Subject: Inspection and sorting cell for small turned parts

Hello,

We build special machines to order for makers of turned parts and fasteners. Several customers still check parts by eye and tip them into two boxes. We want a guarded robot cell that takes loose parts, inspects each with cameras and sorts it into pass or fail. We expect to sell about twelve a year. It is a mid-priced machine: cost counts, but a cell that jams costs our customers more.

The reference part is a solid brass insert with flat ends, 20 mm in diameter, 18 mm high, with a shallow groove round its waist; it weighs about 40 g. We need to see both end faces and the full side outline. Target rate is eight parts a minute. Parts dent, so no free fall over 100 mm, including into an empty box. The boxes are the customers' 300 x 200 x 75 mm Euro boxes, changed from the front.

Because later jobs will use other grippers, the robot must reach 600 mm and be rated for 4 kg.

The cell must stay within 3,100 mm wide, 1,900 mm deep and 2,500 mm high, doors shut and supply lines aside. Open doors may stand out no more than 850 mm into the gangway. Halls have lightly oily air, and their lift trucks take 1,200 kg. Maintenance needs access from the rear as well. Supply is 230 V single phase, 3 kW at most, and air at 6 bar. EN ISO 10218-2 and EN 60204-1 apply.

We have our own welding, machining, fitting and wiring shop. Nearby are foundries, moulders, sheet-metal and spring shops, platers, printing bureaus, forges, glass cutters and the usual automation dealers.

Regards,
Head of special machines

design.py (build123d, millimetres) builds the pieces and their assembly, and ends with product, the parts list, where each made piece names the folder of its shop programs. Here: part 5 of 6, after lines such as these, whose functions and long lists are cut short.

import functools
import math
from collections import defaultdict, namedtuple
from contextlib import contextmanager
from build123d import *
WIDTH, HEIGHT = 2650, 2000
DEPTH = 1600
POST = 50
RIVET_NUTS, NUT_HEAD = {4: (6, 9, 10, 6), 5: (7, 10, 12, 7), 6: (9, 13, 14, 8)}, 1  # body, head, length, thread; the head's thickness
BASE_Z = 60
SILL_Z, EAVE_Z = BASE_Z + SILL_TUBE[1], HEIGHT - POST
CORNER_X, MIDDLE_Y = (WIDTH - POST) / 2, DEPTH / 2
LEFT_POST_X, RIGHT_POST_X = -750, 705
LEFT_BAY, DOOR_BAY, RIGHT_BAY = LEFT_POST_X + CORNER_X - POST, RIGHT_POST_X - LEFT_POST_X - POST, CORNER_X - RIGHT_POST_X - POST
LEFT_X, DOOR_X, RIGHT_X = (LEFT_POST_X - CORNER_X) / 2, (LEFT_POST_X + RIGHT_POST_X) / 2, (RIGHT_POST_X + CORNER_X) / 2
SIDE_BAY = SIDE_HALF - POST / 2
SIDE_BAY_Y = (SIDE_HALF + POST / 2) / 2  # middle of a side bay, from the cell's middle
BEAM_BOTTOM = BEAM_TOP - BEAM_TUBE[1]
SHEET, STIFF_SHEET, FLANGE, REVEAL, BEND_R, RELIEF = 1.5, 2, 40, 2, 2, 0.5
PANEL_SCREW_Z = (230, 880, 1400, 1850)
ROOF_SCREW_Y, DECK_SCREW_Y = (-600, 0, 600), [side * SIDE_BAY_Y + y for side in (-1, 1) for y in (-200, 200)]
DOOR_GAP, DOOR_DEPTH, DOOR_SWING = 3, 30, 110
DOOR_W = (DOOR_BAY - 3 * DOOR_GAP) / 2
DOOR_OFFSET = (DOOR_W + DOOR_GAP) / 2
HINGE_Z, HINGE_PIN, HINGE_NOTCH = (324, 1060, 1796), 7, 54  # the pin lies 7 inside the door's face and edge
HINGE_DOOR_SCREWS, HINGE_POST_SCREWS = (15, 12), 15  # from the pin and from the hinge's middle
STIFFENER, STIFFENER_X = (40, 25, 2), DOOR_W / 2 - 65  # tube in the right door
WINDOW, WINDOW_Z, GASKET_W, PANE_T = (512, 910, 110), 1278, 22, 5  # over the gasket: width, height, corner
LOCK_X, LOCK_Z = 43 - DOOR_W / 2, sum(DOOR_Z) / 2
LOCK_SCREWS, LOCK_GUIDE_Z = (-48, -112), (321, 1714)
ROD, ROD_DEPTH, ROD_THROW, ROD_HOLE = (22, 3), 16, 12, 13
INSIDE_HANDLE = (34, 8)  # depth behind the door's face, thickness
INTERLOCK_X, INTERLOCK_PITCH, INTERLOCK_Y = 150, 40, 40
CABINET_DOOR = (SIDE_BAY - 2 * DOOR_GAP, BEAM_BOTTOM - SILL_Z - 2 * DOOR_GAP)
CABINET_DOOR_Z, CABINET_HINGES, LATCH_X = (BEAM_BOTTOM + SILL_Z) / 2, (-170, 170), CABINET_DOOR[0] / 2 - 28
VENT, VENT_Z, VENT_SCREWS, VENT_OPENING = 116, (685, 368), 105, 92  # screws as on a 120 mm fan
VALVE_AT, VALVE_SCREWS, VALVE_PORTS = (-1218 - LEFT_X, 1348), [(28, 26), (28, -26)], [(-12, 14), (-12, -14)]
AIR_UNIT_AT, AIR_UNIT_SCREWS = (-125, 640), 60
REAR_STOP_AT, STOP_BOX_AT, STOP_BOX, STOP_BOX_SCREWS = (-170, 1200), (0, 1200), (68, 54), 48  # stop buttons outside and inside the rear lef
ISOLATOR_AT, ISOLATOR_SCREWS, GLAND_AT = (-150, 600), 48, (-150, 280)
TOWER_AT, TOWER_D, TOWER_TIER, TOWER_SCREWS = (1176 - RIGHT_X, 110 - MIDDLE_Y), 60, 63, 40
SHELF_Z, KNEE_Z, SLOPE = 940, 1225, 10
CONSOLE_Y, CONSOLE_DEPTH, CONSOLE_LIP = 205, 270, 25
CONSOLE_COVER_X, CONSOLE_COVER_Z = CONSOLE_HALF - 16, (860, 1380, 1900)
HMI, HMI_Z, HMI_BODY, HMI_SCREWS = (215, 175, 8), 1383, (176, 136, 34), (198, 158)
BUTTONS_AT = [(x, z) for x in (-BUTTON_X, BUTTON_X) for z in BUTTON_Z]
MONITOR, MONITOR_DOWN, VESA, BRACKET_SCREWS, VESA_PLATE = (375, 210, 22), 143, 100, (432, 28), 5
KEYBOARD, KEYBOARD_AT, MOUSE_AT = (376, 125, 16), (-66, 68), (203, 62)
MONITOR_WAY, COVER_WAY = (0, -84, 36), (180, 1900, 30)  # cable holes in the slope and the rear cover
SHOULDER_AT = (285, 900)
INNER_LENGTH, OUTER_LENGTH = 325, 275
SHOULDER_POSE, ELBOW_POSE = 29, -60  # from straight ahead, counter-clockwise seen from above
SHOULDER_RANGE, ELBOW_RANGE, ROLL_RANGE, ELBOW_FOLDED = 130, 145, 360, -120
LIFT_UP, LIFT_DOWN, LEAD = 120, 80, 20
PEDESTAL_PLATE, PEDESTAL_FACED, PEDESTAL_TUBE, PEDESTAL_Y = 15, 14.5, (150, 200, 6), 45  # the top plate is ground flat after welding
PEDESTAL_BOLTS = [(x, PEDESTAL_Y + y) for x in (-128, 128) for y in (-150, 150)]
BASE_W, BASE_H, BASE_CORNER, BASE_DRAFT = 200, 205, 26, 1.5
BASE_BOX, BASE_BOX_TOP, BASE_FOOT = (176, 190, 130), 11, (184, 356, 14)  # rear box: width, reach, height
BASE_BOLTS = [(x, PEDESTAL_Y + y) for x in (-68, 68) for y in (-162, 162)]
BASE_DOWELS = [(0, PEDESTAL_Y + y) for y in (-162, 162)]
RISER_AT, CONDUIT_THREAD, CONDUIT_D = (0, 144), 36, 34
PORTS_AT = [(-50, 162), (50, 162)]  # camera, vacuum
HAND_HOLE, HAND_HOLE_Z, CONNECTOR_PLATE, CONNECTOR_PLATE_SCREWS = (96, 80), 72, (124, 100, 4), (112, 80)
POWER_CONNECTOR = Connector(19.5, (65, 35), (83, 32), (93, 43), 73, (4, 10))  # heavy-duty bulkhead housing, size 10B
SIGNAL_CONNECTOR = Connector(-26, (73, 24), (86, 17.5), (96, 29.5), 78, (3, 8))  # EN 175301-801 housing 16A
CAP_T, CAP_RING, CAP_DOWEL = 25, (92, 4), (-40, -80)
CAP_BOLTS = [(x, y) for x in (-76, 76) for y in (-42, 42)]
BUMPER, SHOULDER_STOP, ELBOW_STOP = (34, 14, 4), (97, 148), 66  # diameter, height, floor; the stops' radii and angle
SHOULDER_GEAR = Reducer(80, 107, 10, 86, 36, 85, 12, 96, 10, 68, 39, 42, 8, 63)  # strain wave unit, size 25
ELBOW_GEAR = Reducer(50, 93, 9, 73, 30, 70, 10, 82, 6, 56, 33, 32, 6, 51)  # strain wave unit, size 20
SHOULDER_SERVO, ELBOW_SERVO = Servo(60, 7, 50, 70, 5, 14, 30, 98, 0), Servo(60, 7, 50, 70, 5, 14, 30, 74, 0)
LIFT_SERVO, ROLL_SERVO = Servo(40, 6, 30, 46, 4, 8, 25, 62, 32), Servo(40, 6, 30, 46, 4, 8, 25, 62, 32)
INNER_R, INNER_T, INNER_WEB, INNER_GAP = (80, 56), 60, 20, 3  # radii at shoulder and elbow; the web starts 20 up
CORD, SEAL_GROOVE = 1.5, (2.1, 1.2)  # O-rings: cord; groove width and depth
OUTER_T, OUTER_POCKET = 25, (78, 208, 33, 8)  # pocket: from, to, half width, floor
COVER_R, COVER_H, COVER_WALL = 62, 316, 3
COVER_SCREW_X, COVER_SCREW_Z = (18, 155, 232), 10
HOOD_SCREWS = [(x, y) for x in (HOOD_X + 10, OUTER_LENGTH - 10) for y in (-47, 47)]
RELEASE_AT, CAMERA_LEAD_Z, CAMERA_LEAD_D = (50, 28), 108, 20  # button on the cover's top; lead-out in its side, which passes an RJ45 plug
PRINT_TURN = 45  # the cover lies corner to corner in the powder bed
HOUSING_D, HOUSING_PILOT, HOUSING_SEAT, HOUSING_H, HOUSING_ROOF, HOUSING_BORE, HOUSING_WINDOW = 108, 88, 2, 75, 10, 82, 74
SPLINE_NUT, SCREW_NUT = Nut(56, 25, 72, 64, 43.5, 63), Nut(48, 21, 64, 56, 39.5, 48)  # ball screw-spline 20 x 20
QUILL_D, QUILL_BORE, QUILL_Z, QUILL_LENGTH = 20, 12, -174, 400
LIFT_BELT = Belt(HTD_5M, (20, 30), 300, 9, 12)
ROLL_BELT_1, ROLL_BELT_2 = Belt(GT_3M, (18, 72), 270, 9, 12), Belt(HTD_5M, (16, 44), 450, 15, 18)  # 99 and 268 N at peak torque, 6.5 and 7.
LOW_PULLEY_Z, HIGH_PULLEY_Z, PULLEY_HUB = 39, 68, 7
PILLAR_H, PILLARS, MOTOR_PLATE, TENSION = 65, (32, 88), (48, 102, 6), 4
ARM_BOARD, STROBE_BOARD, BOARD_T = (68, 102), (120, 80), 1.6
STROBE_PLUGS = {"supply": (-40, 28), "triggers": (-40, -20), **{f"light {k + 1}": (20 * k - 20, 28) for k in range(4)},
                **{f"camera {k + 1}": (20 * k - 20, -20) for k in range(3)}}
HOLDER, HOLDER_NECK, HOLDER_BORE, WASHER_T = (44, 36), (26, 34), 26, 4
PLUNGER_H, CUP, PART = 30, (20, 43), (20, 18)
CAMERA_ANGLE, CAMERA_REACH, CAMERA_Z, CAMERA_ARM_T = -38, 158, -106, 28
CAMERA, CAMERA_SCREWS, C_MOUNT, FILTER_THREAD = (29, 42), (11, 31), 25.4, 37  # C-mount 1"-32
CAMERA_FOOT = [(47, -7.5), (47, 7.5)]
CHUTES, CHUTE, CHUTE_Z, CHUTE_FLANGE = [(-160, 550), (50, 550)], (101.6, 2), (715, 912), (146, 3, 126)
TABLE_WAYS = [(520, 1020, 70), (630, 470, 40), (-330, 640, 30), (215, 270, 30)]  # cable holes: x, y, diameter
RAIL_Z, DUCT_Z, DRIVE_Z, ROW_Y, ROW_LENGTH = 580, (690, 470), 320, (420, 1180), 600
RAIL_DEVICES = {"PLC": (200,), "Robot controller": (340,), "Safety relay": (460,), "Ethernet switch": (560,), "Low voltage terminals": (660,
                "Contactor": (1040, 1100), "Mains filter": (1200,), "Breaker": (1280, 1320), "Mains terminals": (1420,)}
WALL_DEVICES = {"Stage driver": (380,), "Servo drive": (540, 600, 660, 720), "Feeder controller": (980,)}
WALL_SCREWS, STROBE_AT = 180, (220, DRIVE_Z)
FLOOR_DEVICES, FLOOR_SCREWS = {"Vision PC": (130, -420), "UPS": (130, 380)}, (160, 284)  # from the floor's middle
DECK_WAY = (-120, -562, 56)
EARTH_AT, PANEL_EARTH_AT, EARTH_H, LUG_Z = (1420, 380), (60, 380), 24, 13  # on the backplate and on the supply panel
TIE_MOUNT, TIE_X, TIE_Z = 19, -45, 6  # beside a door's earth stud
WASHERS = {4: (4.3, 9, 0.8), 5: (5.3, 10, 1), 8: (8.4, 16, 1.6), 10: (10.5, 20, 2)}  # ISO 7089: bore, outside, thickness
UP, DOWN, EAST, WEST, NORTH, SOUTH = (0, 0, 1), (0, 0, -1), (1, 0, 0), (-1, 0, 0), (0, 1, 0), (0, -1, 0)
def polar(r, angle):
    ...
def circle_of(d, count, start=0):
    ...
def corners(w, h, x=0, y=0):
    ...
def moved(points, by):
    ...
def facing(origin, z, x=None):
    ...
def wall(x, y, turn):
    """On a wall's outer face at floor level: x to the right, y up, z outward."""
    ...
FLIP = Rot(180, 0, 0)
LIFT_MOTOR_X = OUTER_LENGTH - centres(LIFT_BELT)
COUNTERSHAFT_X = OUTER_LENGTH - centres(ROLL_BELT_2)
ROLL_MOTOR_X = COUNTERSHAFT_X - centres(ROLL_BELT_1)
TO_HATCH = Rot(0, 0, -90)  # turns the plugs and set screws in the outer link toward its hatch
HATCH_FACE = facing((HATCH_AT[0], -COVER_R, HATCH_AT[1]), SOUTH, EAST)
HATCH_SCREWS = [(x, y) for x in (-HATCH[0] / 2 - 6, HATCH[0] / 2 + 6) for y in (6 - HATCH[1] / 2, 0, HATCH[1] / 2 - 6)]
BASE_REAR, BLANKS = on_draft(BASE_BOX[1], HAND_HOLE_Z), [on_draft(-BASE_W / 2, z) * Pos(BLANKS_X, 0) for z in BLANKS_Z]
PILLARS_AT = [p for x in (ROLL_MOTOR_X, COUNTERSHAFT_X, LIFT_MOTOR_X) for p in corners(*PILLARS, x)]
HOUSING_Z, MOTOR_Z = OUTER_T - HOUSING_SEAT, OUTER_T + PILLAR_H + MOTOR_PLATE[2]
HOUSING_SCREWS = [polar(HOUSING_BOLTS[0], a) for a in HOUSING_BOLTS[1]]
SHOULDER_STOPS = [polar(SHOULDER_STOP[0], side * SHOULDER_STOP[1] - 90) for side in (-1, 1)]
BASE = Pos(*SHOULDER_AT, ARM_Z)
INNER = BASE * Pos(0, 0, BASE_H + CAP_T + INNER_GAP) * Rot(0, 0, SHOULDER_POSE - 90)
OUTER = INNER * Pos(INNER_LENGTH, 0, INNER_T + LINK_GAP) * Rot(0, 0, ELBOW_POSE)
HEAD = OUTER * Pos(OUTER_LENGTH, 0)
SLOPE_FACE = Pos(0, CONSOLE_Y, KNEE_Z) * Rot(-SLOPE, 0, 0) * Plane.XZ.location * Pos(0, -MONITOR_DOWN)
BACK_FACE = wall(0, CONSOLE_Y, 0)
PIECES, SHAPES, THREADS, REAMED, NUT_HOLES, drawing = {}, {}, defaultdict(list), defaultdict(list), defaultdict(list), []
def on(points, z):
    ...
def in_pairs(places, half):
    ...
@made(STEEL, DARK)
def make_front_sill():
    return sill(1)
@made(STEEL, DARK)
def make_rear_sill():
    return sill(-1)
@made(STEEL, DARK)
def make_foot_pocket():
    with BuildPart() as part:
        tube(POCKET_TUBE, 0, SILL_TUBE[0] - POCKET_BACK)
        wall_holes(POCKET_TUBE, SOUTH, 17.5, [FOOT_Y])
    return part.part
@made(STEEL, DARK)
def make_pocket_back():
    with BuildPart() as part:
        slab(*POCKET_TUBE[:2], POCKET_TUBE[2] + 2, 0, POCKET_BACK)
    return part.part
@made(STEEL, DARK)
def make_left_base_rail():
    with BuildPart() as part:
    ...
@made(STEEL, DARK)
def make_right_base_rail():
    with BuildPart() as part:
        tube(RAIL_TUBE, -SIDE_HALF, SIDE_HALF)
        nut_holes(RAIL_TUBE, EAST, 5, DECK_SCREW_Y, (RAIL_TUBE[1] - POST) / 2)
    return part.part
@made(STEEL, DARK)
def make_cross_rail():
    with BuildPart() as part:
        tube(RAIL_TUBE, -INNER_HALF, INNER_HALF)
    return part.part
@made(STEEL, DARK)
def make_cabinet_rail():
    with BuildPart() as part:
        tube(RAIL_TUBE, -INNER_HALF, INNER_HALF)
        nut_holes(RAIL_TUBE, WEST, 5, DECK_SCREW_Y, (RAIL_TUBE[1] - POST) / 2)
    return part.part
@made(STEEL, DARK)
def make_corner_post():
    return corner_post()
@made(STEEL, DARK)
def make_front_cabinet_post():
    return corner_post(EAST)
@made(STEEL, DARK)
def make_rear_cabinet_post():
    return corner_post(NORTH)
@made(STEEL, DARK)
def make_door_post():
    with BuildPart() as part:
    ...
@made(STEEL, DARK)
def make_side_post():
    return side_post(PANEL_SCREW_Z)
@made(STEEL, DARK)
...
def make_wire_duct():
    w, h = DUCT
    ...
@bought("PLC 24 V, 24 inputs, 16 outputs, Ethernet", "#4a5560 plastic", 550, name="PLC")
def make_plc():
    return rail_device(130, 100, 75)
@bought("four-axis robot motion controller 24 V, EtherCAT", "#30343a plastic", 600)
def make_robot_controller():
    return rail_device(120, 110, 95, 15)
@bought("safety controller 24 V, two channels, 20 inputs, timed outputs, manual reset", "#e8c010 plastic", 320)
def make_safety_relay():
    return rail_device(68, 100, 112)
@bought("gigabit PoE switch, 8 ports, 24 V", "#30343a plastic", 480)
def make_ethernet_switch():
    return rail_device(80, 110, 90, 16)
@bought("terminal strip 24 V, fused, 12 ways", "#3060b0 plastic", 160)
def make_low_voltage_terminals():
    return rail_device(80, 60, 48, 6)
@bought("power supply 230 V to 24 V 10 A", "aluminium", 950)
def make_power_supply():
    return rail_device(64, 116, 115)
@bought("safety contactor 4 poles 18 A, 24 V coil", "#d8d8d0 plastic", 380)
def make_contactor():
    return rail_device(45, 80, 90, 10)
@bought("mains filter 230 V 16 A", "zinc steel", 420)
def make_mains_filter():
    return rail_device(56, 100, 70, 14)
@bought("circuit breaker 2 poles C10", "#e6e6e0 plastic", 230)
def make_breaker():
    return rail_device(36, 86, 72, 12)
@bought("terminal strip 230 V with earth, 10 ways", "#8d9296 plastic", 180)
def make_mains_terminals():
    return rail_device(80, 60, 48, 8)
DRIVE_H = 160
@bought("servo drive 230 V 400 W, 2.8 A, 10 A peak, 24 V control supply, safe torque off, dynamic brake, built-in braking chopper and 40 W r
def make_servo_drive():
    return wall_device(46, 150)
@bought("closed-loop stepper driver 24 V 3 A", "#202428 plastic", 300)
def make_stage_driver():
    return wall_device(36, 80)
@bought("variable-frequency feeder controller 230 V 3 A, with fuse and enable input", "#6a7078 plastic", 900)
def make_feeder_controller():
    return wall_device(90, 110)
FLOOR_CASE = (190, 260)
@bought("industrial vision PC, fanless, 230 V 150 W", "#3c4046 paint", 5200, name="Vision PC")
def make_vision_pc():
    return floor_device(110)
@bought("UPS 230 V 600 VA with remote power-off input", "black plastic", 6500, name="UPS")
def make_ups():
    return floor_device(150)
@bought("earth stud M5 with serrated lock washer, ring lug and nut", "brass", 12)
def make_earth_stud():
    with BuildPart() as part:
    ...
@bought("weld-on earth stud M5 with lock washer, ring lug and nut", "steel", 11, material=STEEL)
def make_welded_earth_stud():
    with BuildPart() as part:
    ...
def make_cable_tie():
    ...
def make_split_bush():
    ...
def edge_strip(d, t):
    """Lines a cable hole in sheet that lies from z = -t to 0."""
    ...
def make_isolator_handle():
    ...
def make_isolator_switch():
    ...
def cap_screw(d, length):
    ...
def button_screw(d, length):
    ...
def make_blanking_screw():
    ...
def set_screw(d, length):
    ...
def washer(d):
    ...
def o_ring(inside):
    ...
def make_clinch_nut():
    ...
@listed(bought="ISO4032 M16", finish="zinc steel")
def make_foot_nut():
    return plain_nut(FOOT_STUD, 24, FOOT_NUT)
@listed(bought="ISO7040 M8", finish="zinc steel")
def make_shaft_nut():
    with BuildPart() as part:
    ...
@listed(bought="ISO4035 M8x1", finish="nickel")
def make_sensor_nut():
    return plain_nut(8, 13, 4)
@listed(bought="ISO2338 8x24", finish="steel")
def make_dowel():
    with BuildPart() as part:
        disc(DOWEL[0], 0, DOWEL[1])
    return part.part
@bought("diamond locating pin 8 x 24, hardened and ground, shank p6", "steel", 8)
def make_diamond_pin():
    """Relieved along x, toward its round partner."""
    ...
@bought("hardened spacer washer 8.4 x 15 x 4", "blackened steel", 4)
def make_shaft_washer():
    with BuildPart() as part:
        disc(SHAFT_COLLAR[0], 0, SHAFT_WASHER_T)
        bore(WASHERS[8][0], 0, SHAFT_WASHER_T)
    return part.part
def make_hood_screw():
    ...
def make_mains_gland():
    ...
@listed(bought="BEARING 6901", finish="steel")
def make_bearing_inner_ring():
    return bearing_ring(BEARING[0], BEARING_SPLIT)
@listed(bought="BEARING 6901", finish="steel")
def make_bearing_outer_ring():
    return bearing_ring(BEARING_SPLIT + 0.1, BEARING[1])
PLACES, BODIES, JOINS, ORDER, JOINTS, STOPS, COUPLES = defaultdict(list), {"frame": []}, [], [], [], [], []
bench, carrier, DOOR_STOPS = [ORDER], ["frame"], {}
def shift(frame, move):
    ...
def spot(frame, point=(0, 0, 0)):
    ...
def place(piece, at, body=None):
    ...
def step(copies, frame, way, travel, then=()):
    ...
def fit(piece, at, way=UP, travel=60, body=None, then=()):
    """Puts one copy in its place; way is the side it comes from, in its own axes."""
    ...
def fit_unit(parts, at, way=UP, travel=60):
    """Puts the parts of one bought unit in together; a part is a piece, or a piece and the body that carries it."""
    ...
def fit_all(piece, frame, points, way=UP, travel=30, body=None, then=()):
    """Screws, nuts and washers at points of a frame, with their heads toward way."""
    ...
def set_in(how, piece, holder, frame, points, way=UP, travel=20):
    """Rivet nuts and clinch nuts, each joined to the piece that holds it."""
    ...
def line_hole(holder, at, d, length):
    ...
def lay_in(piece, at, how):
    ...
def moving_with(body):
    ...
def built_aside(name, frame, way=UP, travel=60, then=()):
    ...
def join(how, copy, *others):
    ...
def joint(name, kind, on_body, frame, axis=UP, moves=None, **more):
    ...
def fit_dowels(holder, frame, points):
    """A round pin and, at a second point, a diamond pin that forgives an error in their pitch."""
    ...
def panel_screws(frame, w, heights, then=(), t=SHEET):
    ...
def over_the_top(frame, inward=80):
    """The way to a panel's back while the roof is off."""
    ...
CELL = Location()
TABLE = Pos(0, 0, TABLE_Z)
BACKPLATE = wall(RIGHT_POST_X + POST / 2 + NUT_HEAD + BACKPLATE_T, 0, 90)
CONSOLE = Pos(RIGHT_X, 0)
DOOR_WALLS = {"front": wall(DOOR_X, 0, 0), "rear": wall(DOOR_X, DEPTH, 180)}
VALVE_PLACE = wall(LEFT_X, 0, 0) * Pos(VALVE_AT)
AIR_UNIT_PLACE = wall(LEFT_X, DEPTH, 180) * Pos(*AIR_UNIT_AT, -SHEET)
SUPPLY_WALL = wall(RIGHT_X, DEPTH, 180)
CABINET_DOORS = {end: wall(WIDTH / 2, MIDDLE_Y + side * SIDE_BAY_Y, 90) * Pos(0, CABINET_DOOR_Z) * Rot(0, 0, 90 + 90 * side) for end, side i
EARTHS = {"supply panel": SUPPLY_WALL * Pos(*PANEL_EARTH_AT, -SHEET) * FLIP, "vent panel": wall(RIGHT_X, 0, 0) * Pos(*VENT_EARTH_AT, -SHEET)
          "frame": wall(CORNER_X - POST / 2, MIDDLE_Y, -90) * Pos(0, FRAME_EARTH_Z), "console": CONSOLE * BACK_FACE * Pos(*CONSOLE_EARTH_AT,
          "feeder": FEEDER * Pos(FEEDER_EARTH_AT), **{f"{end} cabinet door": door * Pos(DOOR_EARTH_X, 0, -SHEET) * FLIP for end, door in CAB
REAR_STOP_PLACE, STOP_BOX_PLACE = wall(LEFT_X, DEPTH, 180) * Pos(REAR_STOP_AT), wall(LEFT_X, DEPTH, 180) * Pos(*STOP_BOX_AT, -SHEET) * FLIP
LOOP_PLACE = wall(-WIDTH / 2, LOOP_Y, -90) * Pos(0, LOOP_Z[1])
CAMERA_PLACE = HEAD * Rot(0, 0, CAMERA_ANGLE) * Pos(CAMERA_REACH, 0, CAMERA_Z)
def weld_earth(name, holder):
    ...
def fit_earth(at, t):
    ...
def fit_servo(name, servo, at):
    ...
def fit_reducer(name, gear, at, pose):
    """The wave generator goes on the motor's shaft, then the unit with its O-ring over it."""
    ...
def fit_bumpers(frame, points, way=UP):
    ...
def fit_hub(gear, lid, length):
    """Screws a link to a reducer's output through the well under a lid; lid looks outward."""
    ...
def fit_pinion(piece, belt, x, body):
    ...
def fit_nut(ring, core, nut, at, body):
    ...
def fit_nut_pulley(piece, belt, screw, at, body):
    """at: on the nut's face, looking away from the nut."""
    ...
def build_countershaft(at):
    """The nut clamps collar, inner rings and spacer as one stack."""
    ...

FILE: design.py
def build_outer_link():
    fit(make_outer_link, OUTER)
    fit_servo("elbow", ELBOW_SERVO, OUTER * Pos(0, 0, OUTER_T) * TO_HATCH * FLIP)
    generator, cup = fit_reducer("elbow", ELBOW_GEAR, OUTER * TO_HATCH * FLIP, ELBOW_POSE)
    COUPLES.append({"follows": "elbow rotor", "drive": "elbow", "ratio": -ELBOW_GEAR.ratio, "between": [generator, cup], "unit": True})
    fit_bumpers(OUTER, [(ELBOW_STOP, 0, 0)], DOWN)
    # spline nut below, screw nut above, their pulleys between them
    fit_nut(make_spline_nut_ring, make_spline_nut, SPLINE_NUT, HEAD * Pos(0, 0, HOUSING_Z), "spline nut")
    spline_pulley = fit_nut_pulley(make_spline_pulley, ROLL_BELT_2, 25, HEAD * Pos(0, 0, LOW_PULLEY_Z), "spline nut")
    with built_aside("nut housing", HEAD):
        fit(make_nut_housing, HEAD * Pos(0, 0, HOUSING_Z))
        fit_nut(make_screw_nut_ring, make_screw_nut, SCREW_NUT, HEAD * Pos(0, 0, HOUSING_Z + HOUSING_H), "screw nut")
        screw_pulley = fit_nut_pulley(make_screw_pulley, LIFT_BELT, 20, HEAD * Pos(0, 0, HIGH_PULLEY_Z + LIFT_BELT.pulley_w) * FLIP, "screw nut")
    fit_all(make_pillar, OUTER, on(PILLARS_AT, OUTER_T))
    # countershaft and the two small motors, each on its slotted plate
    at = OUTER * Pos(COUNTERSHAFT_X, 0, MOTOR_Z)
    with built_aside("countershaft", at, UP, 75):
        counter_pulley, counter_pinion = build_countershaft(at)
    joint("countershaft", "hinge", "outer link", at)
    pinions = {}
    for name, servo, x, piece, belt in (("roll", ROLL_SERVO, ROLL_MOTOR_X, make_roll_pinion, ROLL_BELT_1), ("lift", LIFT_SERVO, LIFT_MOTOR_X, make_lift_pinion, LIFT_BELT)):
        plate = OUTER * Pos(x, 0, MOTOR_Z)
        with built_aside(f"{name} motor", plate):
            fit(make_motor_plate, plate)
            fit_servo(name, servo, plate * TO_HATCH * FLIP)
            pinions[name] = fit_pinion(piece, belt, x, f"{name} rotor")
    for follows, drive, pair, piece, x, z in (("countershaft", "roll", [counter_pinion, spline_pulley], make_second_roll_belt, COUNTERSHAFT_X, LOW_PULLEY_Z),
                                              ("roll rotor", "countershaft", [pinions["roll"], counter_pulley], make_first_roll_belt, ROLL_MOTOR_X, HIGH_PULLEY_Z),
                                              ("lift rotor", "screw nut", [pinions["lift"], screw_pulley], make_lift_belt, LIFT_MOTOR_X, HIGH_PULLEY_Z)):
        COUPLES.append({"follows": follows, "drive": drive, "between": pair, "belt": lay_in(piece, OUTER * Pos(x, 0, z), "threaded")})
    # the quill goes up through both nuts and centres the housing; only then is that screwed down, and the belts tensioned
    quill = fit(make_quill, HEAD * Pos(0, 0, QUILL_Z), DOWN, 260, "quill")
    fit_all(cap_screw(6, 90), HEAD, on(HOUSING_SCREWS, HOUSING_Z + HOUSING_H), travel=95)
    clamps = corners(*PILLARS, ROLL_MOTOR_X) + corners(*PILLARS, LIFT_MOTOR_X)
    fit_all(washer(4), OUTER, on(clamps, MOTOR_Z))
    fit_all(cap_screw(4, 16), OUTER, on(clamps, MOTOR_Z + WASHERS[4][2]))
    fit_all(make_pillar, at, on(corners(*PILLARS), 0))
    fit(make_arm_board, at * Pos(0, 0, PILLAR_H))
    fit_all(button_screw(4, 8), at, on(corners(*PILLARS), PILLAR_H + BOARD_T))
    with moving_with("quill"):
        upper = join("press", fit(make_bumper_ring, HEAD * Pos(0, 0, COLLAR_Z - WASHER_T)), quill)
        fit(make_stop_collar, HEAD * Pos(0, 0, COLLAR_Z))
        fit_all(set_screw(6, 12), HEAD, [(QUILL_D / 2 + 12, 0, COLLAR_Z + COLLAR[1] / 2)], EAST, 15)
        fit(make_vacuum_swivel, HEAD * Pos(0, 0, QUILL_TOP))
        holder = HEAD * Pos(0, 0, QUILL_Z + HOLDER_BORE)
        lower = join("press", fit(make_bumper_ring, holder, DOWN), quill)
        fit(o_ring(QUILL_D - 2 * CORD), HEAD * Pos(0, 0, QUILL_Z + 5), DOWN, 15)
        fit(make_tool_holder, holder, DOWN)
        fit_all(set_screw(6, 12), holder, [(QUILL_D / 2 - 1 + 12, 0, -8)], EAST, 15)
        neck = holder * Pos(0, 0, -HOLDER[1] - HOLDER_NECK[1])
        join("press", fit(make_cup_plunger, neck, DOWN), fit(make_suction_cup, neck * Pos(0, 0, -PLUNGER_H), DOWN))
    STOPS.extend([{"joint": "lift", "at": -LIFT_DOWN, "between": [upper, "Screw nut-1"]}, {"joint": "lift", "at": LIFT_UP, "between": [lower, "Spline nut-1"]}])
    COUPLES.append({"follows": "screw nut", "drive": "lift", "ratio": -360 / LEAD, "between": ["Screw nut-1", quill], "unit": True})  # it also turns with the roll
    with built_aside("arm cover", OUTER, UP, 280):
        cover = fit(make_arm_cover, OUTER * Rot(0, 0, -PRINT_TURN))
        join("press", fit(make_split_bush, HEAD * Rot(0, 0, CAMERA_ANGLE) * facing((COVER_R, 0, CAMERA_LEAD_Z), EAST, NORTH), UP, 16), cover)
        fit(make_quill_hood, OUTER * Pos(0, 0, COVER_H))
        fit_all(make_hood_screw, OUTER, on(HOOD_SCREWS, COVER_H - COVER_WALL), DOWN)
        for piece, nut, xy in ((make_conduit_fitting, make_conduit_nut, (0, 0)), (make_release_button, make_button_nut, RELEASE_AT)):
            fit(piece, OUTER * Pos(*xy, COVER_H))
            fit_all(nut, OUTER, [(*xy, COVER_H - COVER_WALL)], DOWN, 50)
    for side in (-1, 1):
        fit_all(button_screw(4, 10), OUTER, [(x, side * COVER_R, COVER_SCREW_Z) for x in COVER_SCREW_X], (0, side, 0), 15)
    fit(make_arm_hatch, OUTER * HATCH_FACE, UP, 20)  # once the leads are plugged in
    fit_all(make_hood_screw, OUTER * HATCH_FACE, on(HATCH_SCREWS, SHEET), travel=20)
    arm = HEAD * Rot(0, 0, CAMERA_ANGLE)
    with built_aside("arm camera", arm, DOWN, 90):
        fit(make_camera_arm, arm * Rot(90, 0, 0))
        fit(make_camera, CAMERA_PLACE, EAST)
        fit_all(cap_screw(3, 20), CAMERA_PLACE, [(-CAMERA[0] / 2 - 15, 0, z) for z in CAMERA_SCREWS], WEST, 22)
        fit(make_probe_lens, CAMERA_PLACE, DOWN)
        fit(make_nose_light, CAMERA_PLACE * Pos(0, 0, -PROBE_H), DOWN)
    fit_all(cap_screw(5, 20), arm, on(CAMERA_FOOT, -12), DOWN)


def fit_arm():
    """The screws of reducers, pulleys and stops, and all set screws, are set with threadlocker."""
    stand = TABLE * Pos(SHOULDER_AT)
    with built_aside("pedestal", CELL):
        foot = fit(make_pedestal_foot, stand)
        column = join("weld", fit(make_pedestal_tube, stand * Pos(0, PEDESTAL_Y, PEDESTAL_PLATE)), foot)
        top = join("weld", fit(make_pedestal_top, BASE), column)
        fit_dowels(top, BASE, BASE_DOWELS)
    fit_all(cap_screw(12, 30), stand, on(PEDESTAL_BOLTS, PEDESTAL_PLATE), travel=40)
    cap = BASE * Pos(0, 0, BASE_H)
    with built_aside("arm base", CELL):
        fit_dowels(fit(make_arm_base, BASE), cap, [CAP_DOWEL])
        for at in BLANKS:
            fit(make_blanking_screw, BASE * at, UP, 15)
        fit(make_conduit_fitting, BASE * Pos(*RISER_AT, BASE_BOX[2]))
        fit_all(make_conduit_nut, BASE, [(*RISER_AT, BASE_BOX[2] - BASE_BOX_TOP)], DOWN)
        for piece, at in zip((make_camera_socket, make_vacuum_bulkhead), PORTS_AT):
            fit(piece, BASE * Pos(*at, BASE_BOX[2]))
    fit_all(washer(8), BASE, on(BASE_BOLTS, BASE_FOOT[2]))
    fit_all(cap_screw(8, 30), BASE, on(BASE_BOLTS, BASE_FOOT[2] + WASHERS[8][2]), travel=35)
    with built_aside("shoulder drive", cap, UP, 130):
        fit(make_base_cap, cap)
        fit_servo("shoulder", SHOULDER_SERVO, cap * Rot(0, 0, 90))
        generator, cup = fit_reducer("shoulder", SHOULDER_GEAR, cap * Pos(0, 0, CAP_T) * Rot(0, 0, 90), SHOULDER_POSE)
        fit_bumpers(cap, on(SHOULDER_STOPS, CAP_T))
    COUPLES.append({"follows": "shoulder rotor", "drive": "shoulder", "ratio": -SHOULDER_GEAR.ratio, "between": [generator, cup], "unit": True})
    fit_all(cap_screw(8, 30), cap, on(CAP_BOLTS, CAP_T - 9), travel=45)
    rear, t = BASE * BASE_REAR, CONNECTOR_PLATE[2]
    with built_aside("connector plate", rear):  # shuts the hand hole once the leads are plugged in
        fit(make_connector_plate, rear)
        for piece, connector in ((make_power_connector, POWER_CONNECTOR), (make_signal_connector, SIGNAL_CONNECTOR)):
            fit(piece, rear * Pos(0, connector.y, t))
            fit_all(cap_screw(*connector.bolt), rear, on(corners(*connector.screws, 0, connector.y), t + 4), travel=12)
    fit_all(button_screw(4, 10), rear, on(corners(*CONNECTOR_PLATE_SCREWS), t), travel=15)
    with moving_with("inner link"):
        fit(make_inner_link, INNER)
        fit_hub(SHOULDER_GEAR, INNER * Pos(0, 0, INNER_T), 25)
        fit_bumpers(INNER, [(INNER_LENGTH - ELBOW_STOP, 0, INNER_T)])
    with moving_with("outer link"), built_aside("outer link", OUTER):
        build_outer_link()
    with moving_with("inner link"):
        fit_hub(ELBOW_GEAR, INNER * Pos(INNER_LENGTH, 0, INNER_WEB) * FLIP, 20)
    # Inside the cell the arm swings with its quill raised, and folds its elbow to pass the feeder's track.
    # The ranges are each axis's own; as on any SCARA, the controller's keep-out zones hold camera and tool off the base, its conduit and the guards.
    joint("shoulder", "hinge", "frame", INNER, moves="inner link", range=[-SHOULDER_RANGE - SHOULDER_POSE, SHOULDER_RANGE - SHOULDER_POSE], after={"lift": LIFT_UP, "elbow": ELBOW_FOLDED - ELBOW_POSE})
    joint("elbow", "hinge", "inner link", OUTER, moves="outer link", range=[-ELBOW_RANGE - ELBOW_POSE, ELBOW_RANGE - ELBOW_POSE], after={"lift": LIFT_UP})
    joint("roll", "hinge", "outer link", HEAD, moves="spline nut", range=[-ROLL_RANGE, ROLL_RANGE])
    joint("lift", "slide", "spline nut", HEAD, moves="quill", range=[-LIFT_DOWN, LIFT_UP], after=over(*CHUTES[1]))
    joint("screw nut", "hinge", "outer link", HEAD * Pos(0, 0, HOUSING_Z + HOUSING_H))


def fit_console():
    back, slope, t = CONSOLE * BACK_FACE, CONSOLE * SLOPE_FACE, STIFF_SHEET
    with built_aside("console", CELL, SOUTH, 300):
        shell = fit(make_console_shell, CONSOLE)
        weld_earth("console", shell)
        for side, piece in ((-1, make_left_console_wall), (1, make_right_console_wall)):
            with built_aside(piece.title.lower(), CELL, (side, 0, 0)):
                sheet = fit(piece, CONSOLE)
                set_in("press", make_clinch_nut, sheet, CONSOLE, [(side * CONSOLE_COVER_X, CONSOLE_DEPTH - t, z) for z in CONSOLE_COVER_Z], SOUTH)
            join("weld", shell, sheet)  # TIG stitches behind
        line_hole(shell, slope * Pos(*MONITOR_WAY[:2], -t) * FLIP, MONITOR_WAY[2], t)
        join("glue", *fit_unit([make_touch_panel, make_touch_glass], back * Pos(0, HMI_Z)))
        fit_all(button_screw(4, 6), back, on(corners(*HMI_SCREWS, 0, HMI_Z), -t), DOWN)
        for piece, at in zip((make_selector, make_reset_button, make_selector, make_stop_button), BUTTONS_AT):
            fit(make_legend_plate, back * Pos(at))
            fit(piece, back * Pos(at))
            fit_all(make_button_nut, back, [(*at, -t)], DOWN, 50)
        fit(make_monitor_bracket, slope * Pos(0, 0, -t), DOWN, 20)
        fit_all(button_screw(5, 8), slope, on(corners(*BRACKET_SCREWS), 0))
        fit(make_monitor, slope)
        fit_all(button_screw(4, 14), slope, on(corners(VESA, VESA), -t - VESA_PLATE), DOWN)
    panel_screws(wall(RIGHT_X, 0, 0), RIGHT_BAY, PANEL_SCREW_Z[2:], t=t)
    for piece, at in ((make_keyboard, KEYBOARD_AT), (make_mouse, MOUSE_AT)):
        join("rests", fit(piece, CONSOLE * Pos(*at, SHELF_Z), SOUTH, 140), shell)


def glaze(frame):
    """The rubber is laid round the opening, then the pane is worked into it."""
    lay_in(make_window_gasket, frame * Pos(0, WINDOW_Z), "wound")
    fit(make_pane, frame * Pos(0, WINDOW_Z), travel=20)


@contextmanager
def hung(name, door, w, side, heights, stop, **more):
    """The hinges go on the post; the door, dressed on the bench, goes on them and is screwed through its face."""
    hinges = [door * Pos(side * (w / 2 - HINGE_PIN), z, -HINGE_PIN) * Rot(-90, 0, 0) * Rot(0, 90 + 90 * side, 0) for z in heights]
    for at in hinges:
        bracket, _ = fit_unit([make_hinge_bracket, (make_hinge_leaf, name)], at, SOUTH)
        fit_all(button_screw(5, 16), at, [(4 - HINGE_PIN - DOOR_GAP, POST / 2 - HINGE_PIN, z) for z in in_pairs([0], HINGE_POST_SCREWS)], EAST, 55,
                then=[shift(door, (0, 0, 100))])
    with moving_with(name):
        first = len(BODIES[name])
        with built_aside(name, door):
            yield
        for at in hinges:
            fit_all(button_screw(5, 8), at, [(HINGE_DOOR_SCREWS[0], -HINGE_PIN, z) for z in in_pairs([0], HINGE_DOOR_SCREWS[1])], SOUTH)
    joint(name, "hinge", "frame", hinges[0], DOWN, range=[0, DOOR_SWING], holds_by="hand", **more)  # shut, its latch or its switch's magnet holds it
    STOPS.extend({"joint": name, "at": angle, "between": [BODIES[name][first], other]} for angle, other in ((0, stop), (DOOR_SWING, bracket)))


def fit_cabinet_door(end, door):
    name, latch = f"{end} cabinet door", f"{end} cabinet latch"
    at, out = door * Pos(LATCH_X, 0), [(0, -MIDDLE_Y - 200, 0)]
    with hung(name, door, CABINET_DOOR[0], -1, CABINET_HINGES, DOOR_STOPS[f"{end} cabinet"], after={latch: 90}):
        leaf = fit(make_cabinet_door, door)
        weld_earth(name, leaf)
        join("glue", fit(make_cable_tie, EARTHS[name] * Pos(TIE_X, 0), UP, 30), leaf)
        barrel, spindle = fit_unit([make_latch_barrel, (make_latch_spindle, latch)], at)
        fit_all(make_button_nut, at, [(0, 0, -SHEET)], DOWN, 60)
    with moving_with(latch):
        fit(make_latch_cam, at, DOWN, 100, then=out)
        fit_all(washer(5), at, [(0, 0, -POST - 3)], DOWN, 100, then=out)
        fit_all(button_screw(5, 8), at, [(0, 0, -POST - 3 - WASHERS[5][2])], DOWN, 100, then=out)
    joint(latch, "hinge", name, at, range=[0, 90], holds_by=[spindle, barrel])

def fit_right_bay():
    for side in (-1, 1):
        right = wall(WIDTH / 2, MIDDLE_Y + side * SIDE_BAY_Y, 90)
        fit(make_right_panel, right)
        panel_screws(right, SIDE_BAY, PANEL_SCREW_Z[1:], over_the_top(right))
    with built_aside("supply panel", SUPPLY_WALL, UP, 90):
        fit(make_supply_panel, SUPPLY_WALL)
        fit(make_isolator_handle, SUPPLY_WALL * Pos(ISOLATOR_AT))
        fit(make_isolator_switch, SUPPLY_WALL * Pos(ISOLATOR_AT), DOWN)
        fit_all(button_screw(4, 20), SUPPLY_WALL, on(corners(ISOLATOR_SCREWS, ISOLATOR_SCREWS, *ISOLATOR_AT), 12))
        fit_earth(EARTHS["supply panel"], SHEET)
        fit(make_mains_gland, SUPPLY_WALL * Pos(GLAND_AT))
        fit_all(make_gland_nut, SUPPLY_WALL, [(*GLAND_AT, -SHEET)], DOWN)
    panel_screws(SUPPLY_WALL, RIGHT_BAY, PANEL_SCREW_Z[:1], [(0, -100, 0), (RIGHT_BAY, 0, 0)])
    panel_screws(SUPPLY_WALL, RIGHT_BAY, PANEL_SCREW_Z[1:], over_the_top(SUPPLY_WALL))
    for end, door in CABINET_DOORS.items():
        fit_cabinet_door(end, door)
    fit_console()
    front = wall(RIGHT_X, 0, 0)
    with built_aside("vent panel", front):
        weld_earth("vent panel", fit(make_vent_panel, front))
        for z, piece in zip(VENT_Z, (make_fan, make_inlet_filter)):
            fit(make_vent_grille, front * Pos(0, z))
            fit(piece, front * Pos(0, z, -SHEET), DOWN)
            fit_all(button_screw(4, 20), front, on(corners(VENT_SCREWS, VENT_SCREWS, 0, z), 8))
    entry = [(0, POST, 0), (0, 0, DUCT_Z[1] - PANEL_SCREW_Z[0]), (0, MIDDLE_Y - 1.5 * POST, 0), (-RIGHT_POST_X, 0, 0), (0, 0, -DUCT_Z[1])]
    panel_screws(front, RIGHT_BAY, PANEL_SCREW_Z[:1], entry)
    panel_screws(front, RIGHT_BAY, PANEL_SCREW_Z[1:2], over_the_top(front, CONSOLE_DEPTH + 50))
    cover = CONSOLE * wall(0, CONSOLE_DEPTH, 180)
    fit(make_console_cover, cover, then=[(0, 0, HEIGHT)])
    fit_all(button_screw(4, 6), cover, on(CONSOLE_COVER_SCREWS, SHEET), then=[(0, 0, HEIGHT)])
    lay_in(edge_strip(COVER_WAY[2], SHEET), cover * Pos(*COVER_WAY[:2], SHEET), "wound")


def fit_left_bay():
    front, rear = wall(LEFT_X, 0, 0), wall(LEFT_X, DEPTH, 180)
    with built_aside("valve panel", front):
        fit(make_valve_panel, front)
        lever_at = VALVE_PLACE * Pos(VALVE_LEVER)
        step([*[place(p, VALVE_PLACE) for p in (make_valve_base, make_valve_body, make_valve_gauge)], place(make_valve_lever, lever_at, "air valve")], front, UP, 30)
        fit_all(button_screw(5, 8), VALVE_PLACE, on(VALVE_SCREWS, -SHEET), DOWN)
    joint("air valve", "hinge", "frame", lever_at, SOUTH, range=[0, 90], holds_by=["Valve lever-1", "Valve body-1"])
    panel_screws(front, LEFT_BAY, PANEL_SCREW_Z, over_the_top(front))
    with built_aside("air panel", rear, UP, 90):
        fit(make_air_panel, rear)
        fit(make_air_unit, AIR_UNIT_PLACE, DOWN)
        fit_all(button_screw(5, 8), AIR_UNIT_PLACE, [(x, 0, SHEET) for x in in_pairs([0], AIR_UNIT_SCREWS / 2)])
        fit(make_legend_plate, REAR_STOP_PLACE)
        fit(make_stop_button, REAR_STOP_PLACE)
        fit_all(make_button_nut, REAR_STOP_PLACE, [(0, 0, -SHEET)], DOWN, 50)
        fit(make_stop_box, STOP_BOX_PLACE)
        fit_all(button_screw(4, 8), STOP_BOX_PLACE, on(corners(STOP_BOX_SCREWS, STOP_BOX_SCREWS), -SHEET), DOWN)
    panel_screws(rear, LEFT_BAY, PANEL_SCREW_Z, over_the_top(rear))
    for side, piece in ((-1, make_front_glazed_panel), (1, make_rear_glazed_panel)):
        left = wall(-WIDTH / 2, MIDDLE_Y + side * SIDE_BAY_Y, -90)
        with built_aside(piece.title.lower(), left, UP, 80):
            fit(piece, left)
            glaze(left)
            if side < 0:
                fit(make_supply_loop, LOOP_PLACE, UP, 80)
                fit_all(make_loop_nut, LOOP_PLACE, [(0, 0, -SHEET)], DOWN)
        panel_screws(left, SIDE_BAY, PANEL_SCREW_Z, over_the_top(left))


def fit_side_roofs():
    for piece, x, w in ((make_left_roof, LEFT_X, LEFT_BAY), (make_tower_roof, RIGHT_X, RIGHT_BAY)):
        roof = Pos(x, MIDDLE_Y, HEIGHT)
        if piece is make_tower_roof:
            with built_aside("tower roof", roof):
                fit(piece, roof)
                tower = roof * Pos(TOWER_AT)
                tiers = (make_green_lamp, make_amber_lamp, make_red_lamp, make_tower_cap)
                step([place(make_tower_base, tower), *[place(p, tower * Pos(0, 0, 2 + TOWER_TIER * (k + 1))) for k, p in enumerate(tiers)]], tower, UP, 30)
                fit_all(button_screw(4, 8), tower, on(circle_of(TOWER_SCREWS, 3), -SHEET), DOWN)
        else:
            fit(piece, roof)
        panel_screws(roof, w, ROOF_SCREW_Y, [(0, 110, 0), (0, 0, -90), (DOOR_X - x, 0, -10), (0, -DEPTH, 0)])


def fit_middle_roof():
    roof = Pos(DOOR_X, MIDDLE_Y, HEIGHT)
    fit(make_middle_roof, roof)
    for side in (-1, 1):
        x = side * (DOOR_BAY / 2 - NUT_HEAD - SHEET)
        way = [(0, 0, -100), (LEFT_X - DOOR_X - x + 100 * side, 0, 0), (0, 0, BASE_Z / 2 + 100 + POST / 2 - HEIGHT), (0, -DEPTH, 0)]
        fit_all(button_screw(5, 16), roof, [(x, y, -POST / 2) for y in ROOF_SCREW_Y], (-side, 0, 0), 100, then=way)


def fit_rod_lock(end, name, door):
    """Goes on the right door's back while the middle roof is off."""
    lock, out = door * Pos(LOCK_X, LOCK_Z), [(0, 0, HEIGHT)]
    with moving_with(name):
        _, handle = fit_unit([make_handle_dish, (make_handle, f"{end} handle")], lock)
        for which, turn, z in (("lower", 180, LOCK_GUIDE_Z[0]), ("upper", 0, LOCK_GUIDE_Z[1])):
            rod, at = f"{end} {which} rod", lock * Rot(0, 0, turn)
            with built_aside(rod, at, SOUTH, ROD_THROW + 2, over_the_top(door, POST + 1)):
                bar = fit(make_lock_rod, at, body=rod)
                fit(make_rod_guide, door * Pos(LOCK_X, z) * Rot(0, 0, turn), NORTH, 260)
            fit_all(button_screw(4, 8), door, [(LOCK_X, z, 0)])
            joint(rod, "slide", name, at * Pos(0, 0, -ROD_DEPTH), SOUTH, range=[0, ROD_THROW])
            COUPLES.append({"follows": rod, "drive": f"{end} handle", "ratio": ROD_THROW / 90, "between": [bar, handle], "unit": True})
        fit(make_lock_case, lock, DOWN, 60, then=out)
        fit_all(cap_screw(4, 30), lock, [(0, y, -ROD_DEPTH - ROD[1] - 4) for y in LOCK_SCREWS], DOWN, 60, then=out)
    with moving_with(f"{end} handle"):
        fit(make_inside_handle, lock * Rot(0, 0, 90), DOWN, 30, then=out)
        fit_all(washer(5), lock, [(0, 0, -sum(INSIDE_HANDLE))], DOWN, 30, then=out)
        fit_all(button_screw(5, 8), lock, [(0, 0, -sum(INSIDE_HANDLE) - WASHERS[5][2])], DOWN, 30, then=out)
    joint(f"{end} handle", "hinge", name, lock, DOWN, range=[0, 90], holds_by="hand")


def fit_doors():
    """The left door shuts first; the right one shuts over its stile."""
    pair = in_pairs([0], INTERLOCK_PITCH / 2)
    for end, doors in DOOR_WALLS.items():
        for side, hand, piece in ((-1, "left", make_left_door), (1, "right", make_right_door)):
            name, door, switch = f"{end} {hand} door", doors * Pos(side * DOOR_OFFSET, 0), doors * Pos(side * INTERLOCK_X, EAVE_Z)
            fit(make_interlock, switch * Pos(0, -NUT_HEAD), SOUTH)
            fit_all(cap_screw(4, 40), switch, [(x, -30 - NUT_HEAD, -INTERLOCK_Y) for x in pair], SOUTH, 45)
            with hung(name, door, DOOR_W, side, HINGE_Z, DOOR_STOPS[end], after={f"{end} handle": 90, **({f"{end} right door": 90} if side < 0 else {})}):
                leaf = fit(piece, door)
                if side < 0:
                    join("weld", fit(make_meeting_stile, door * Pos(DOOR_W / 2, 0), DOWN), leaf)  # TIG stitches
                else:
                    join("weld", fit(make_door_stiffener, door * facing((STIFFENER_X, 0, -SHEET - STIFFENER[1] / 2), NORTH, EAST), NORTH), leaf)  # TIG stitches
                glaze(door)
                fit(make_interlock_actuator, switch, DOWN)
                fit_all(button_screw(4, 8), switch, [(x, -DOOR_GAP, -DOOR_DEPTH / 2) for x in pair], NORTH)
        fit_rod_lock(end, name, door)

def copies(name):
    return [at * SHAPES[name]() for at in PLACES[name]]


# ================================================================ cables and hoses
# The ties that hold them to beams, posts and brackets are left off
POWER, SIGNAL, NETWORK, MOTOR_LEAD, AIR, EARTH = "black rubber", "#55585c plastic", "#38344a plastic", "#34302c plastic", "#2c3848 plastic", "#8fb52a plastic"
BEND, CABLES, lanes = 4.5, [], defaultdict(int)  # bend radius in diameters
UNDER_TABLE = BEAM_BOTTOM - 22


def laid(points, d, body="frame"):
    """Straight runs between the points, with a bend at each corner."""
    points = [Vector(p) for k, p in enumerate(points) if not k or (Vector(p) - Vector(points[k - 1])).length > 0.1]
    runs = [b - a for a, b in zip(points, points[1:])]
    through = [(points[0], runs[0])]
    for k, (before, after) in enumerate(zip(runs, runs[1:])):
        room = min(before.length * (0.49 if k else 0.98), after.length * (0.49 if k < len(runs) - 2 else 0.98))
        cut = min(BEND * d * math.tan(math.radians(before.get_angle(after) / 2)), room)
        if cut > 0.1:
            through += [(points[k + 1] - before.normalized() * cut, before), (points[k + 1] + after.normalized() * cut, after)]
    return [[body, [round(v, 2) for v in point], [round(v, 3) for v in way.normalized()]] for point, way in through + [(points[-1], runs[-1])]]


def cable(d, finish, points, *moving):
    """Points on the frame, then (body, points) for each part that a moving body carries; between them the cable hangs free."""
    CABLES.append({"d": d, "finish": finish, "through": (laid(points, d) if points else []) + [p for body, more in moving for p in laid(more, d, body)]})


def within(frame, *points):
    return [spot(frame, p) for p in points]


def lane(way, pitch=7):
    """The next free place in a bundle, spiralling out from its middle."""
    lanes[way] += 1
    return polar(0.62 * pitch * math.sqrt(lanes[way] - 0.5), 137.5 * lanes[way])


def terminal(name, k=0, slot=0, top=False):
    """From a lane in the nearest duct, through one of its slots, to a device on the backplate."""
    on_rail = name in RAIL_DEVICES
    y = (RAIL_DEVICES if on_rail else WALL_DEVICES)[name][k] + 20 * slot
    z = RAIL_Z + (1 if top else -1) * SHAPES[name]().bounding_box().max.Y if on_rail else DRIVE_Z + DRIVE_H / 2
    duct = DUCT_Z[0 if top else 1]
    lanes[y, duct] += 1
    lanes[duct] += 1
    depth = 7 + 7.5 * (1 + (lanes[y, duct] - 1) % 3)
    return within(BACKPLATE, (y, duct + 7 * (lanes[duct] % 5 - 2), depth), (y, z, depth))


def strobe_plug(name):
    x, y = moved([STROBE_PLUGS[name]], STROBE_AT)[0]
    return within(BACKPLATE, (x, DUCT_Z[1], 45), (x, y, 45), (x, y, BOARD_POST + BOARD_T))


def link(d, finish, start, end):
    """Between two terminals on one duct."""
    (x, _, z), (_, y, _) = start[0], end[0]
    cable(d, finish, start[::-1] + [(x, y, z)] + end[1:] if abs(x - end[0][0]) < 1 else start[::-1] + end)


def from_table(d, finish, points, end):
    """From a device in the cell, under the table's beams and through the backplate to a terminal."""
    x, _, z = end[0]
    duct = min(DUCT_Z, key=lambda level: abs(level - z))
    y, low = MIDDLE_Y + lane(("entry", duct), 9)[0], points[-1][2]
    near = RIGHT_POST_X - 110
    cable(d, finish, [*points, (points[-1][0], y, low), *([(near, y, low), (near, y, z)] if abs(low - z) > 60 else [(near - 100, y, low), (near, y, z)] if points[-1][0] < near - 150 else []), (x, y, z), *end])


def down_way(k, z):
    """Down one of the table's cable holes from that height."""
    x, y = moved([lane(k, 8)], TABLE_WAYS[k])[0]
    return [(x, y, z), (x, y, UNDER_TABLE - 7 * (lanes[k] % 4))]


def from_console(d, finish, points, end):
    """Down behind the console and through the deck, to a terminal on a duct or to a device on the cabinet's floor."""
    x, y = moved([lane("deck", 8)], (RIGHT_X + DECK_WAY[0], MIDDLE_Y + DECK_WAY[1]))[0]
    cable(d, finish, [*points, (x, y, points[-1][2] - 40), (x, y, end[0][2]), *([(end[0][0], y, end[0][2])] if abs(end[0][1] - y) > 60 else []), *end])


def floor_socket(name, x, high):
    """From above to the face of a floor device that looks toward the cabinet's middle."""
    cx, cy = FLOOR_DEVICES[name]
    face = cy - math.copysign(FLOOR_CASE[1] / 2, cy)
    out = face - math.copysign(60, cy)
    return within(Pos(RIGHT_X + cx + x, MIDDLE_Y, SILL_Z), (0, out, high - SILL_Z), (0, out, 60), (0, face, 60))


def to_floor(d, finish, start, name, x):
    end = floor_socket(name, x, start[0][2])
    cable(d, finish, start[::-1] + [(start[0][0], end[0][1], start[0][2])] + end)


def lug(name):
    """To the ring lug on an earth stud."""
    return within(EARTHS[name], (25, 0, 70), (25, 0, LUG_Z), (5, 0, LUG_Z))


def wire_cabinet():
    gland, switch = SUPPLY_WALL * Pos(GLAND_AT), SUPPLY_WALL * Pos(ISOLATOR_AT)
    cable(10, POWER, within(gland, (0, 5 - GLAND_AT[1], 300), (0, 5 - GLAND_AT[1], 130), (0, 0, 90), (0, 0, -58)) + within(switch, (0, -31, -58)))
    end = terminal("Mains terminals", slot=1, top=True)
    cable(8, POWER, within(switch, (0, 31, -58), (0, end[0][2] - ISOLATOR_AT[1], -58)) + [(end[0][0], DEPTH - 90, end[0][2])] + end)
    end = floor_socket("UPS", 35, RAIL_Z)  # the main switch's auxiliary contact shuts the UPS's output off
    cable(4, SIGNAL, within(switch, (-31, 0, -58), (-70, 0, -58)) + [(end[0][0], DEPTH - 120, RAIL_Z), *end])
    cable(4, EARTH, terminal("Mains terminals")[::-1] + within(BACKPLATE * Pos(EARTH_AT), (0, 5, LUG_Z)))
    for name in ("supply panel", "vent panel", "frame", "front cabinet door", "rear cabinet door"):
        start, end = terminal("Mains terminals", slot=-1)[::-1], lug(name)
        x, y, z = start[-1][0], min(max(end[0][1], 160), 1440), start[-1][2]
        if name.endswith("door"):  # a free loop at the hinge
            cable(4, EARTH, [*start, (x, y, z), (CORNER_X - 180, y, z)],
                  (name, within(EARTHS[name], (TIE_X - 25, 0, 40), (TIE_X - 25, 0, TIE_Z), (TIE_X + 15, 0, TIE_Z), (-5, 0, LUG_Z))))
        else:
            cable(4, EARTH, [*start, (x, y, z), (end[0][0], y, z), *end])
    for d, finish, top, start, end in (
            (6, POWER, False, ("Mains terminals", 0, 1), ("Breaker", 0, 0)), (6, POWER, True, ("Mains terminals", 0, -1), ("Breaker", 1, 0)),
            (6, POWER, True, ("Breaker", 0, 0), ("Mains filter", 0, 0)), (6, POWER, False, ("Mains filter", 0, 0), ("Contactor", 1, 0)),
            (6, POWER, True, ("Contactor", 1, 0), ("Contactor", 0, 0)), (5, POWER, False, ("Breaker", 1, 0), ("Power supply", 0, 0)),
            (5, POWER, False, ("Breaker", 1, 0), ("Feeder controller", 0, 0)), (5, SIGNAL, True, ("Power supply", 0, 0), ("Low voltage terminals", 0, 1)),
            *[(5, POWER, False, ("Contactor", 0, 0), ("Servo drive", k, -1)) for k in range(4)],
            *[(4, SIGNAL, True, ("Low voltage terminals", 0, k % 2 - 1), (name, 0, 1)) for k, name in enumerate(("PLC", "Robot controller", "Safety relay", "Ethernet switch"))],
            *[(4, SIGNAL, False, ("Safety relay", 0, k), ("Contactor", k, 1)) for k in range(2)],
            (4, SIGNAL, False, ("Low voltage terminals", 0, 0), ("Contactor", 1, -1)), (4, SIGNAL, True, ("Contactor", 1, -1), ("Contactor", 0, -1)),
            (4, SIGNAL, False, ("Contactor", 0, -1), ("Stage driver", 0, 0)), (4, SIGNAL, False, ("PLC", 0, 3), ("Stage driver", 0, 0)),
            (4, SIGNAL, False, ("Safety relay", 0, -1), ("Feeder controller", 0, 2)),
            (4, SIGNAL, False, ("Safety relay", 0, 1), ("Servo drive", 0, 0)), (4, SIGNAL, False, ("Low voltage terminals", 0, 1), ("Servo drive", 3, 0)),
            *[(5, SIGNAL, False, ("Servo drive", k, 0), ("Servo drive", k + 1, 0)) for k in range(3)],  # safe torque off and control supply
            (4, SIGNAL, False, ("Safety relay", 0, 0), ("Robot controller", 0, -2)), (4, SIGNAL, False, ("Safety relay", 0, -1), ("PLC", 0, -1)),
            (4, SIGNAL, False, ("Servo drive", 2, -1), ("Contactor", 1, 1)), (4, SIGNAL, True, ("Contactor", 1, 1), ("Contactor", 0, 1)),  # the lift's and the roll's brakes
            (4, SIGNAL, False, ("PLC", 0, 2), ("Feeder controller", 0, 1)), (5, NETWORK, False, ("Robot controller", 0, 0), ("Servo drive", 0, 1)),
            *[(5, NETWORK, False, ("Servo drive", k, 1), ("Servo drive", k + 1, 1)) for k in range(3)],
            (5, NETWORK, False, ("Ethernet switch", 0, -1), ("PLC", 0, 1)), (5, NETWORK, False, ("Ethernet switch", 0, -1), ("Robot controller", 0, 2))):
        link(d, finish, terminal(*start, top), terminal(*end, top))
    link(4, SIGNAL, terminal("Low voltage terminals", slot=-1), strobe_plug("supply"))
    link(4, SIGNAL, terminal("PLC", slot=-3), strobe_plug("triggers"))
    to_floor(7, POWER, terminal("Breaker", 1), "UPS", -50)
    to_floor(5, NETWORK, terminal("Ethernet switch", slot=-2), "Vision PC", -70)
    cable(7, POWER, [floor_socket(name, 70, 0)[-1] for name in FLOOR_DEVICES])
    fan, end = wall(RIGHT_X, 0, 0) * Pos(0, VENT_Z[0]), terminal("Low voltage terminals", slot=-1, top=True)
    cable(5, SIGNAL, within(fan, (-60, 0, -30), (-100, 0, -30), (-140, 0, -100)) + [(end[0][0], 100, end[0][2])] + end)


def wire_console():
    back, slope, behind = CONSOLE * BACK_FACE, CONSOLE * SLOPE_FACE, RIGHT_X + DECK_WAY[0]
    for at, device, slot in zip(BUTTONS_AT, ("PLC", "Safety relay") * 2, (-2, -1, -1, 0)):
        from_console(4, SIGNAL, within(back, (at[0] + 7, at[1], -36), (at[0] + 26, at[1], -36), (at[0] + 26, KNEE_Z - 100, -36)), terminal(device, 0, slot, True))
    for x, finish, device in ((-40, SIGNAL, "Low voltage terminals"), (40, NETWORK, "Ethernet switch")):
        from_console(5, finish, within(back, (x, HMI_Z - HMI_BODY[1] / 2, -24), (x, KNEE_Z - 120, -24)), terminal(device, 0, 0, True))
    for x, name, socket in ((-5, "Vision PC", -40), (5, "UPS", 0)):
        x += MONITOR_WAY[0]
        from_console(6, POWER, within(slope, (x, MONITOR_WAY[1], 0), (x, MONITOR_WAY[1], -60), (x - 40, MONITOR_WAY[1] - 60, -60)), floor_socket(name, socket, RAIL_Z + x))
    from_console(4, EARTH, within(EARTHS["console"], (0, 5, LUG_Z), (0, 30, LUG_Z), (0, 70, 30), (0, 160, 30)), terminal("Mains terminals", top=True))
    tower = Pos(RIGHT_X, MIDDLE_Y, HEIGHT) * Pos(TOWER_AT)
    x, y, _ = spot(tower)
    from_console(6, SIGNAL, [(x, y, HEIGHT + 20), (x, y, HEIGHT - 30), (x, CONSOLE_Y + 54, HEIGHT - 30), (x, CONSOLE_Y + 54, HMI_Z + 200), (behind, CONSOLE_Y + 54, HMI_Z + 120)], terminal("PLC", 0, 0, True))
    for doors in DOOR_WALLS.values():
        for side in (-1, 1):
            dx, dz = lane("cover", 8)
            tail, (_, rail, _) = within(doors * Pos(side * INTERLOCK_X, EAVE_Z - NUT_HEAD - 15), (0, 0, -74), (0, 0, -104 + 4 * side))
            tie = RIGHT_POST_X - 20 + 6 * lanes["cover"]
            y, x, z = CONSOLE_DEPTH + 60 + 7 * lanes["cover"], RIGHT_X - COVER_WAY[0] + dx, COVER_WAY[1] + dz
            from_console(5, SIGNAL, [tail, (tail[0], rail, tail[2]), (tie, rail, tail[2]), (tie, y, tail[2]), (x, y, z), (x, CONSOLE_Y + 35, z), (x, CONSOLE_Y + 35, KNEE_Z)], terminal("Safety relay", 0, side, True))
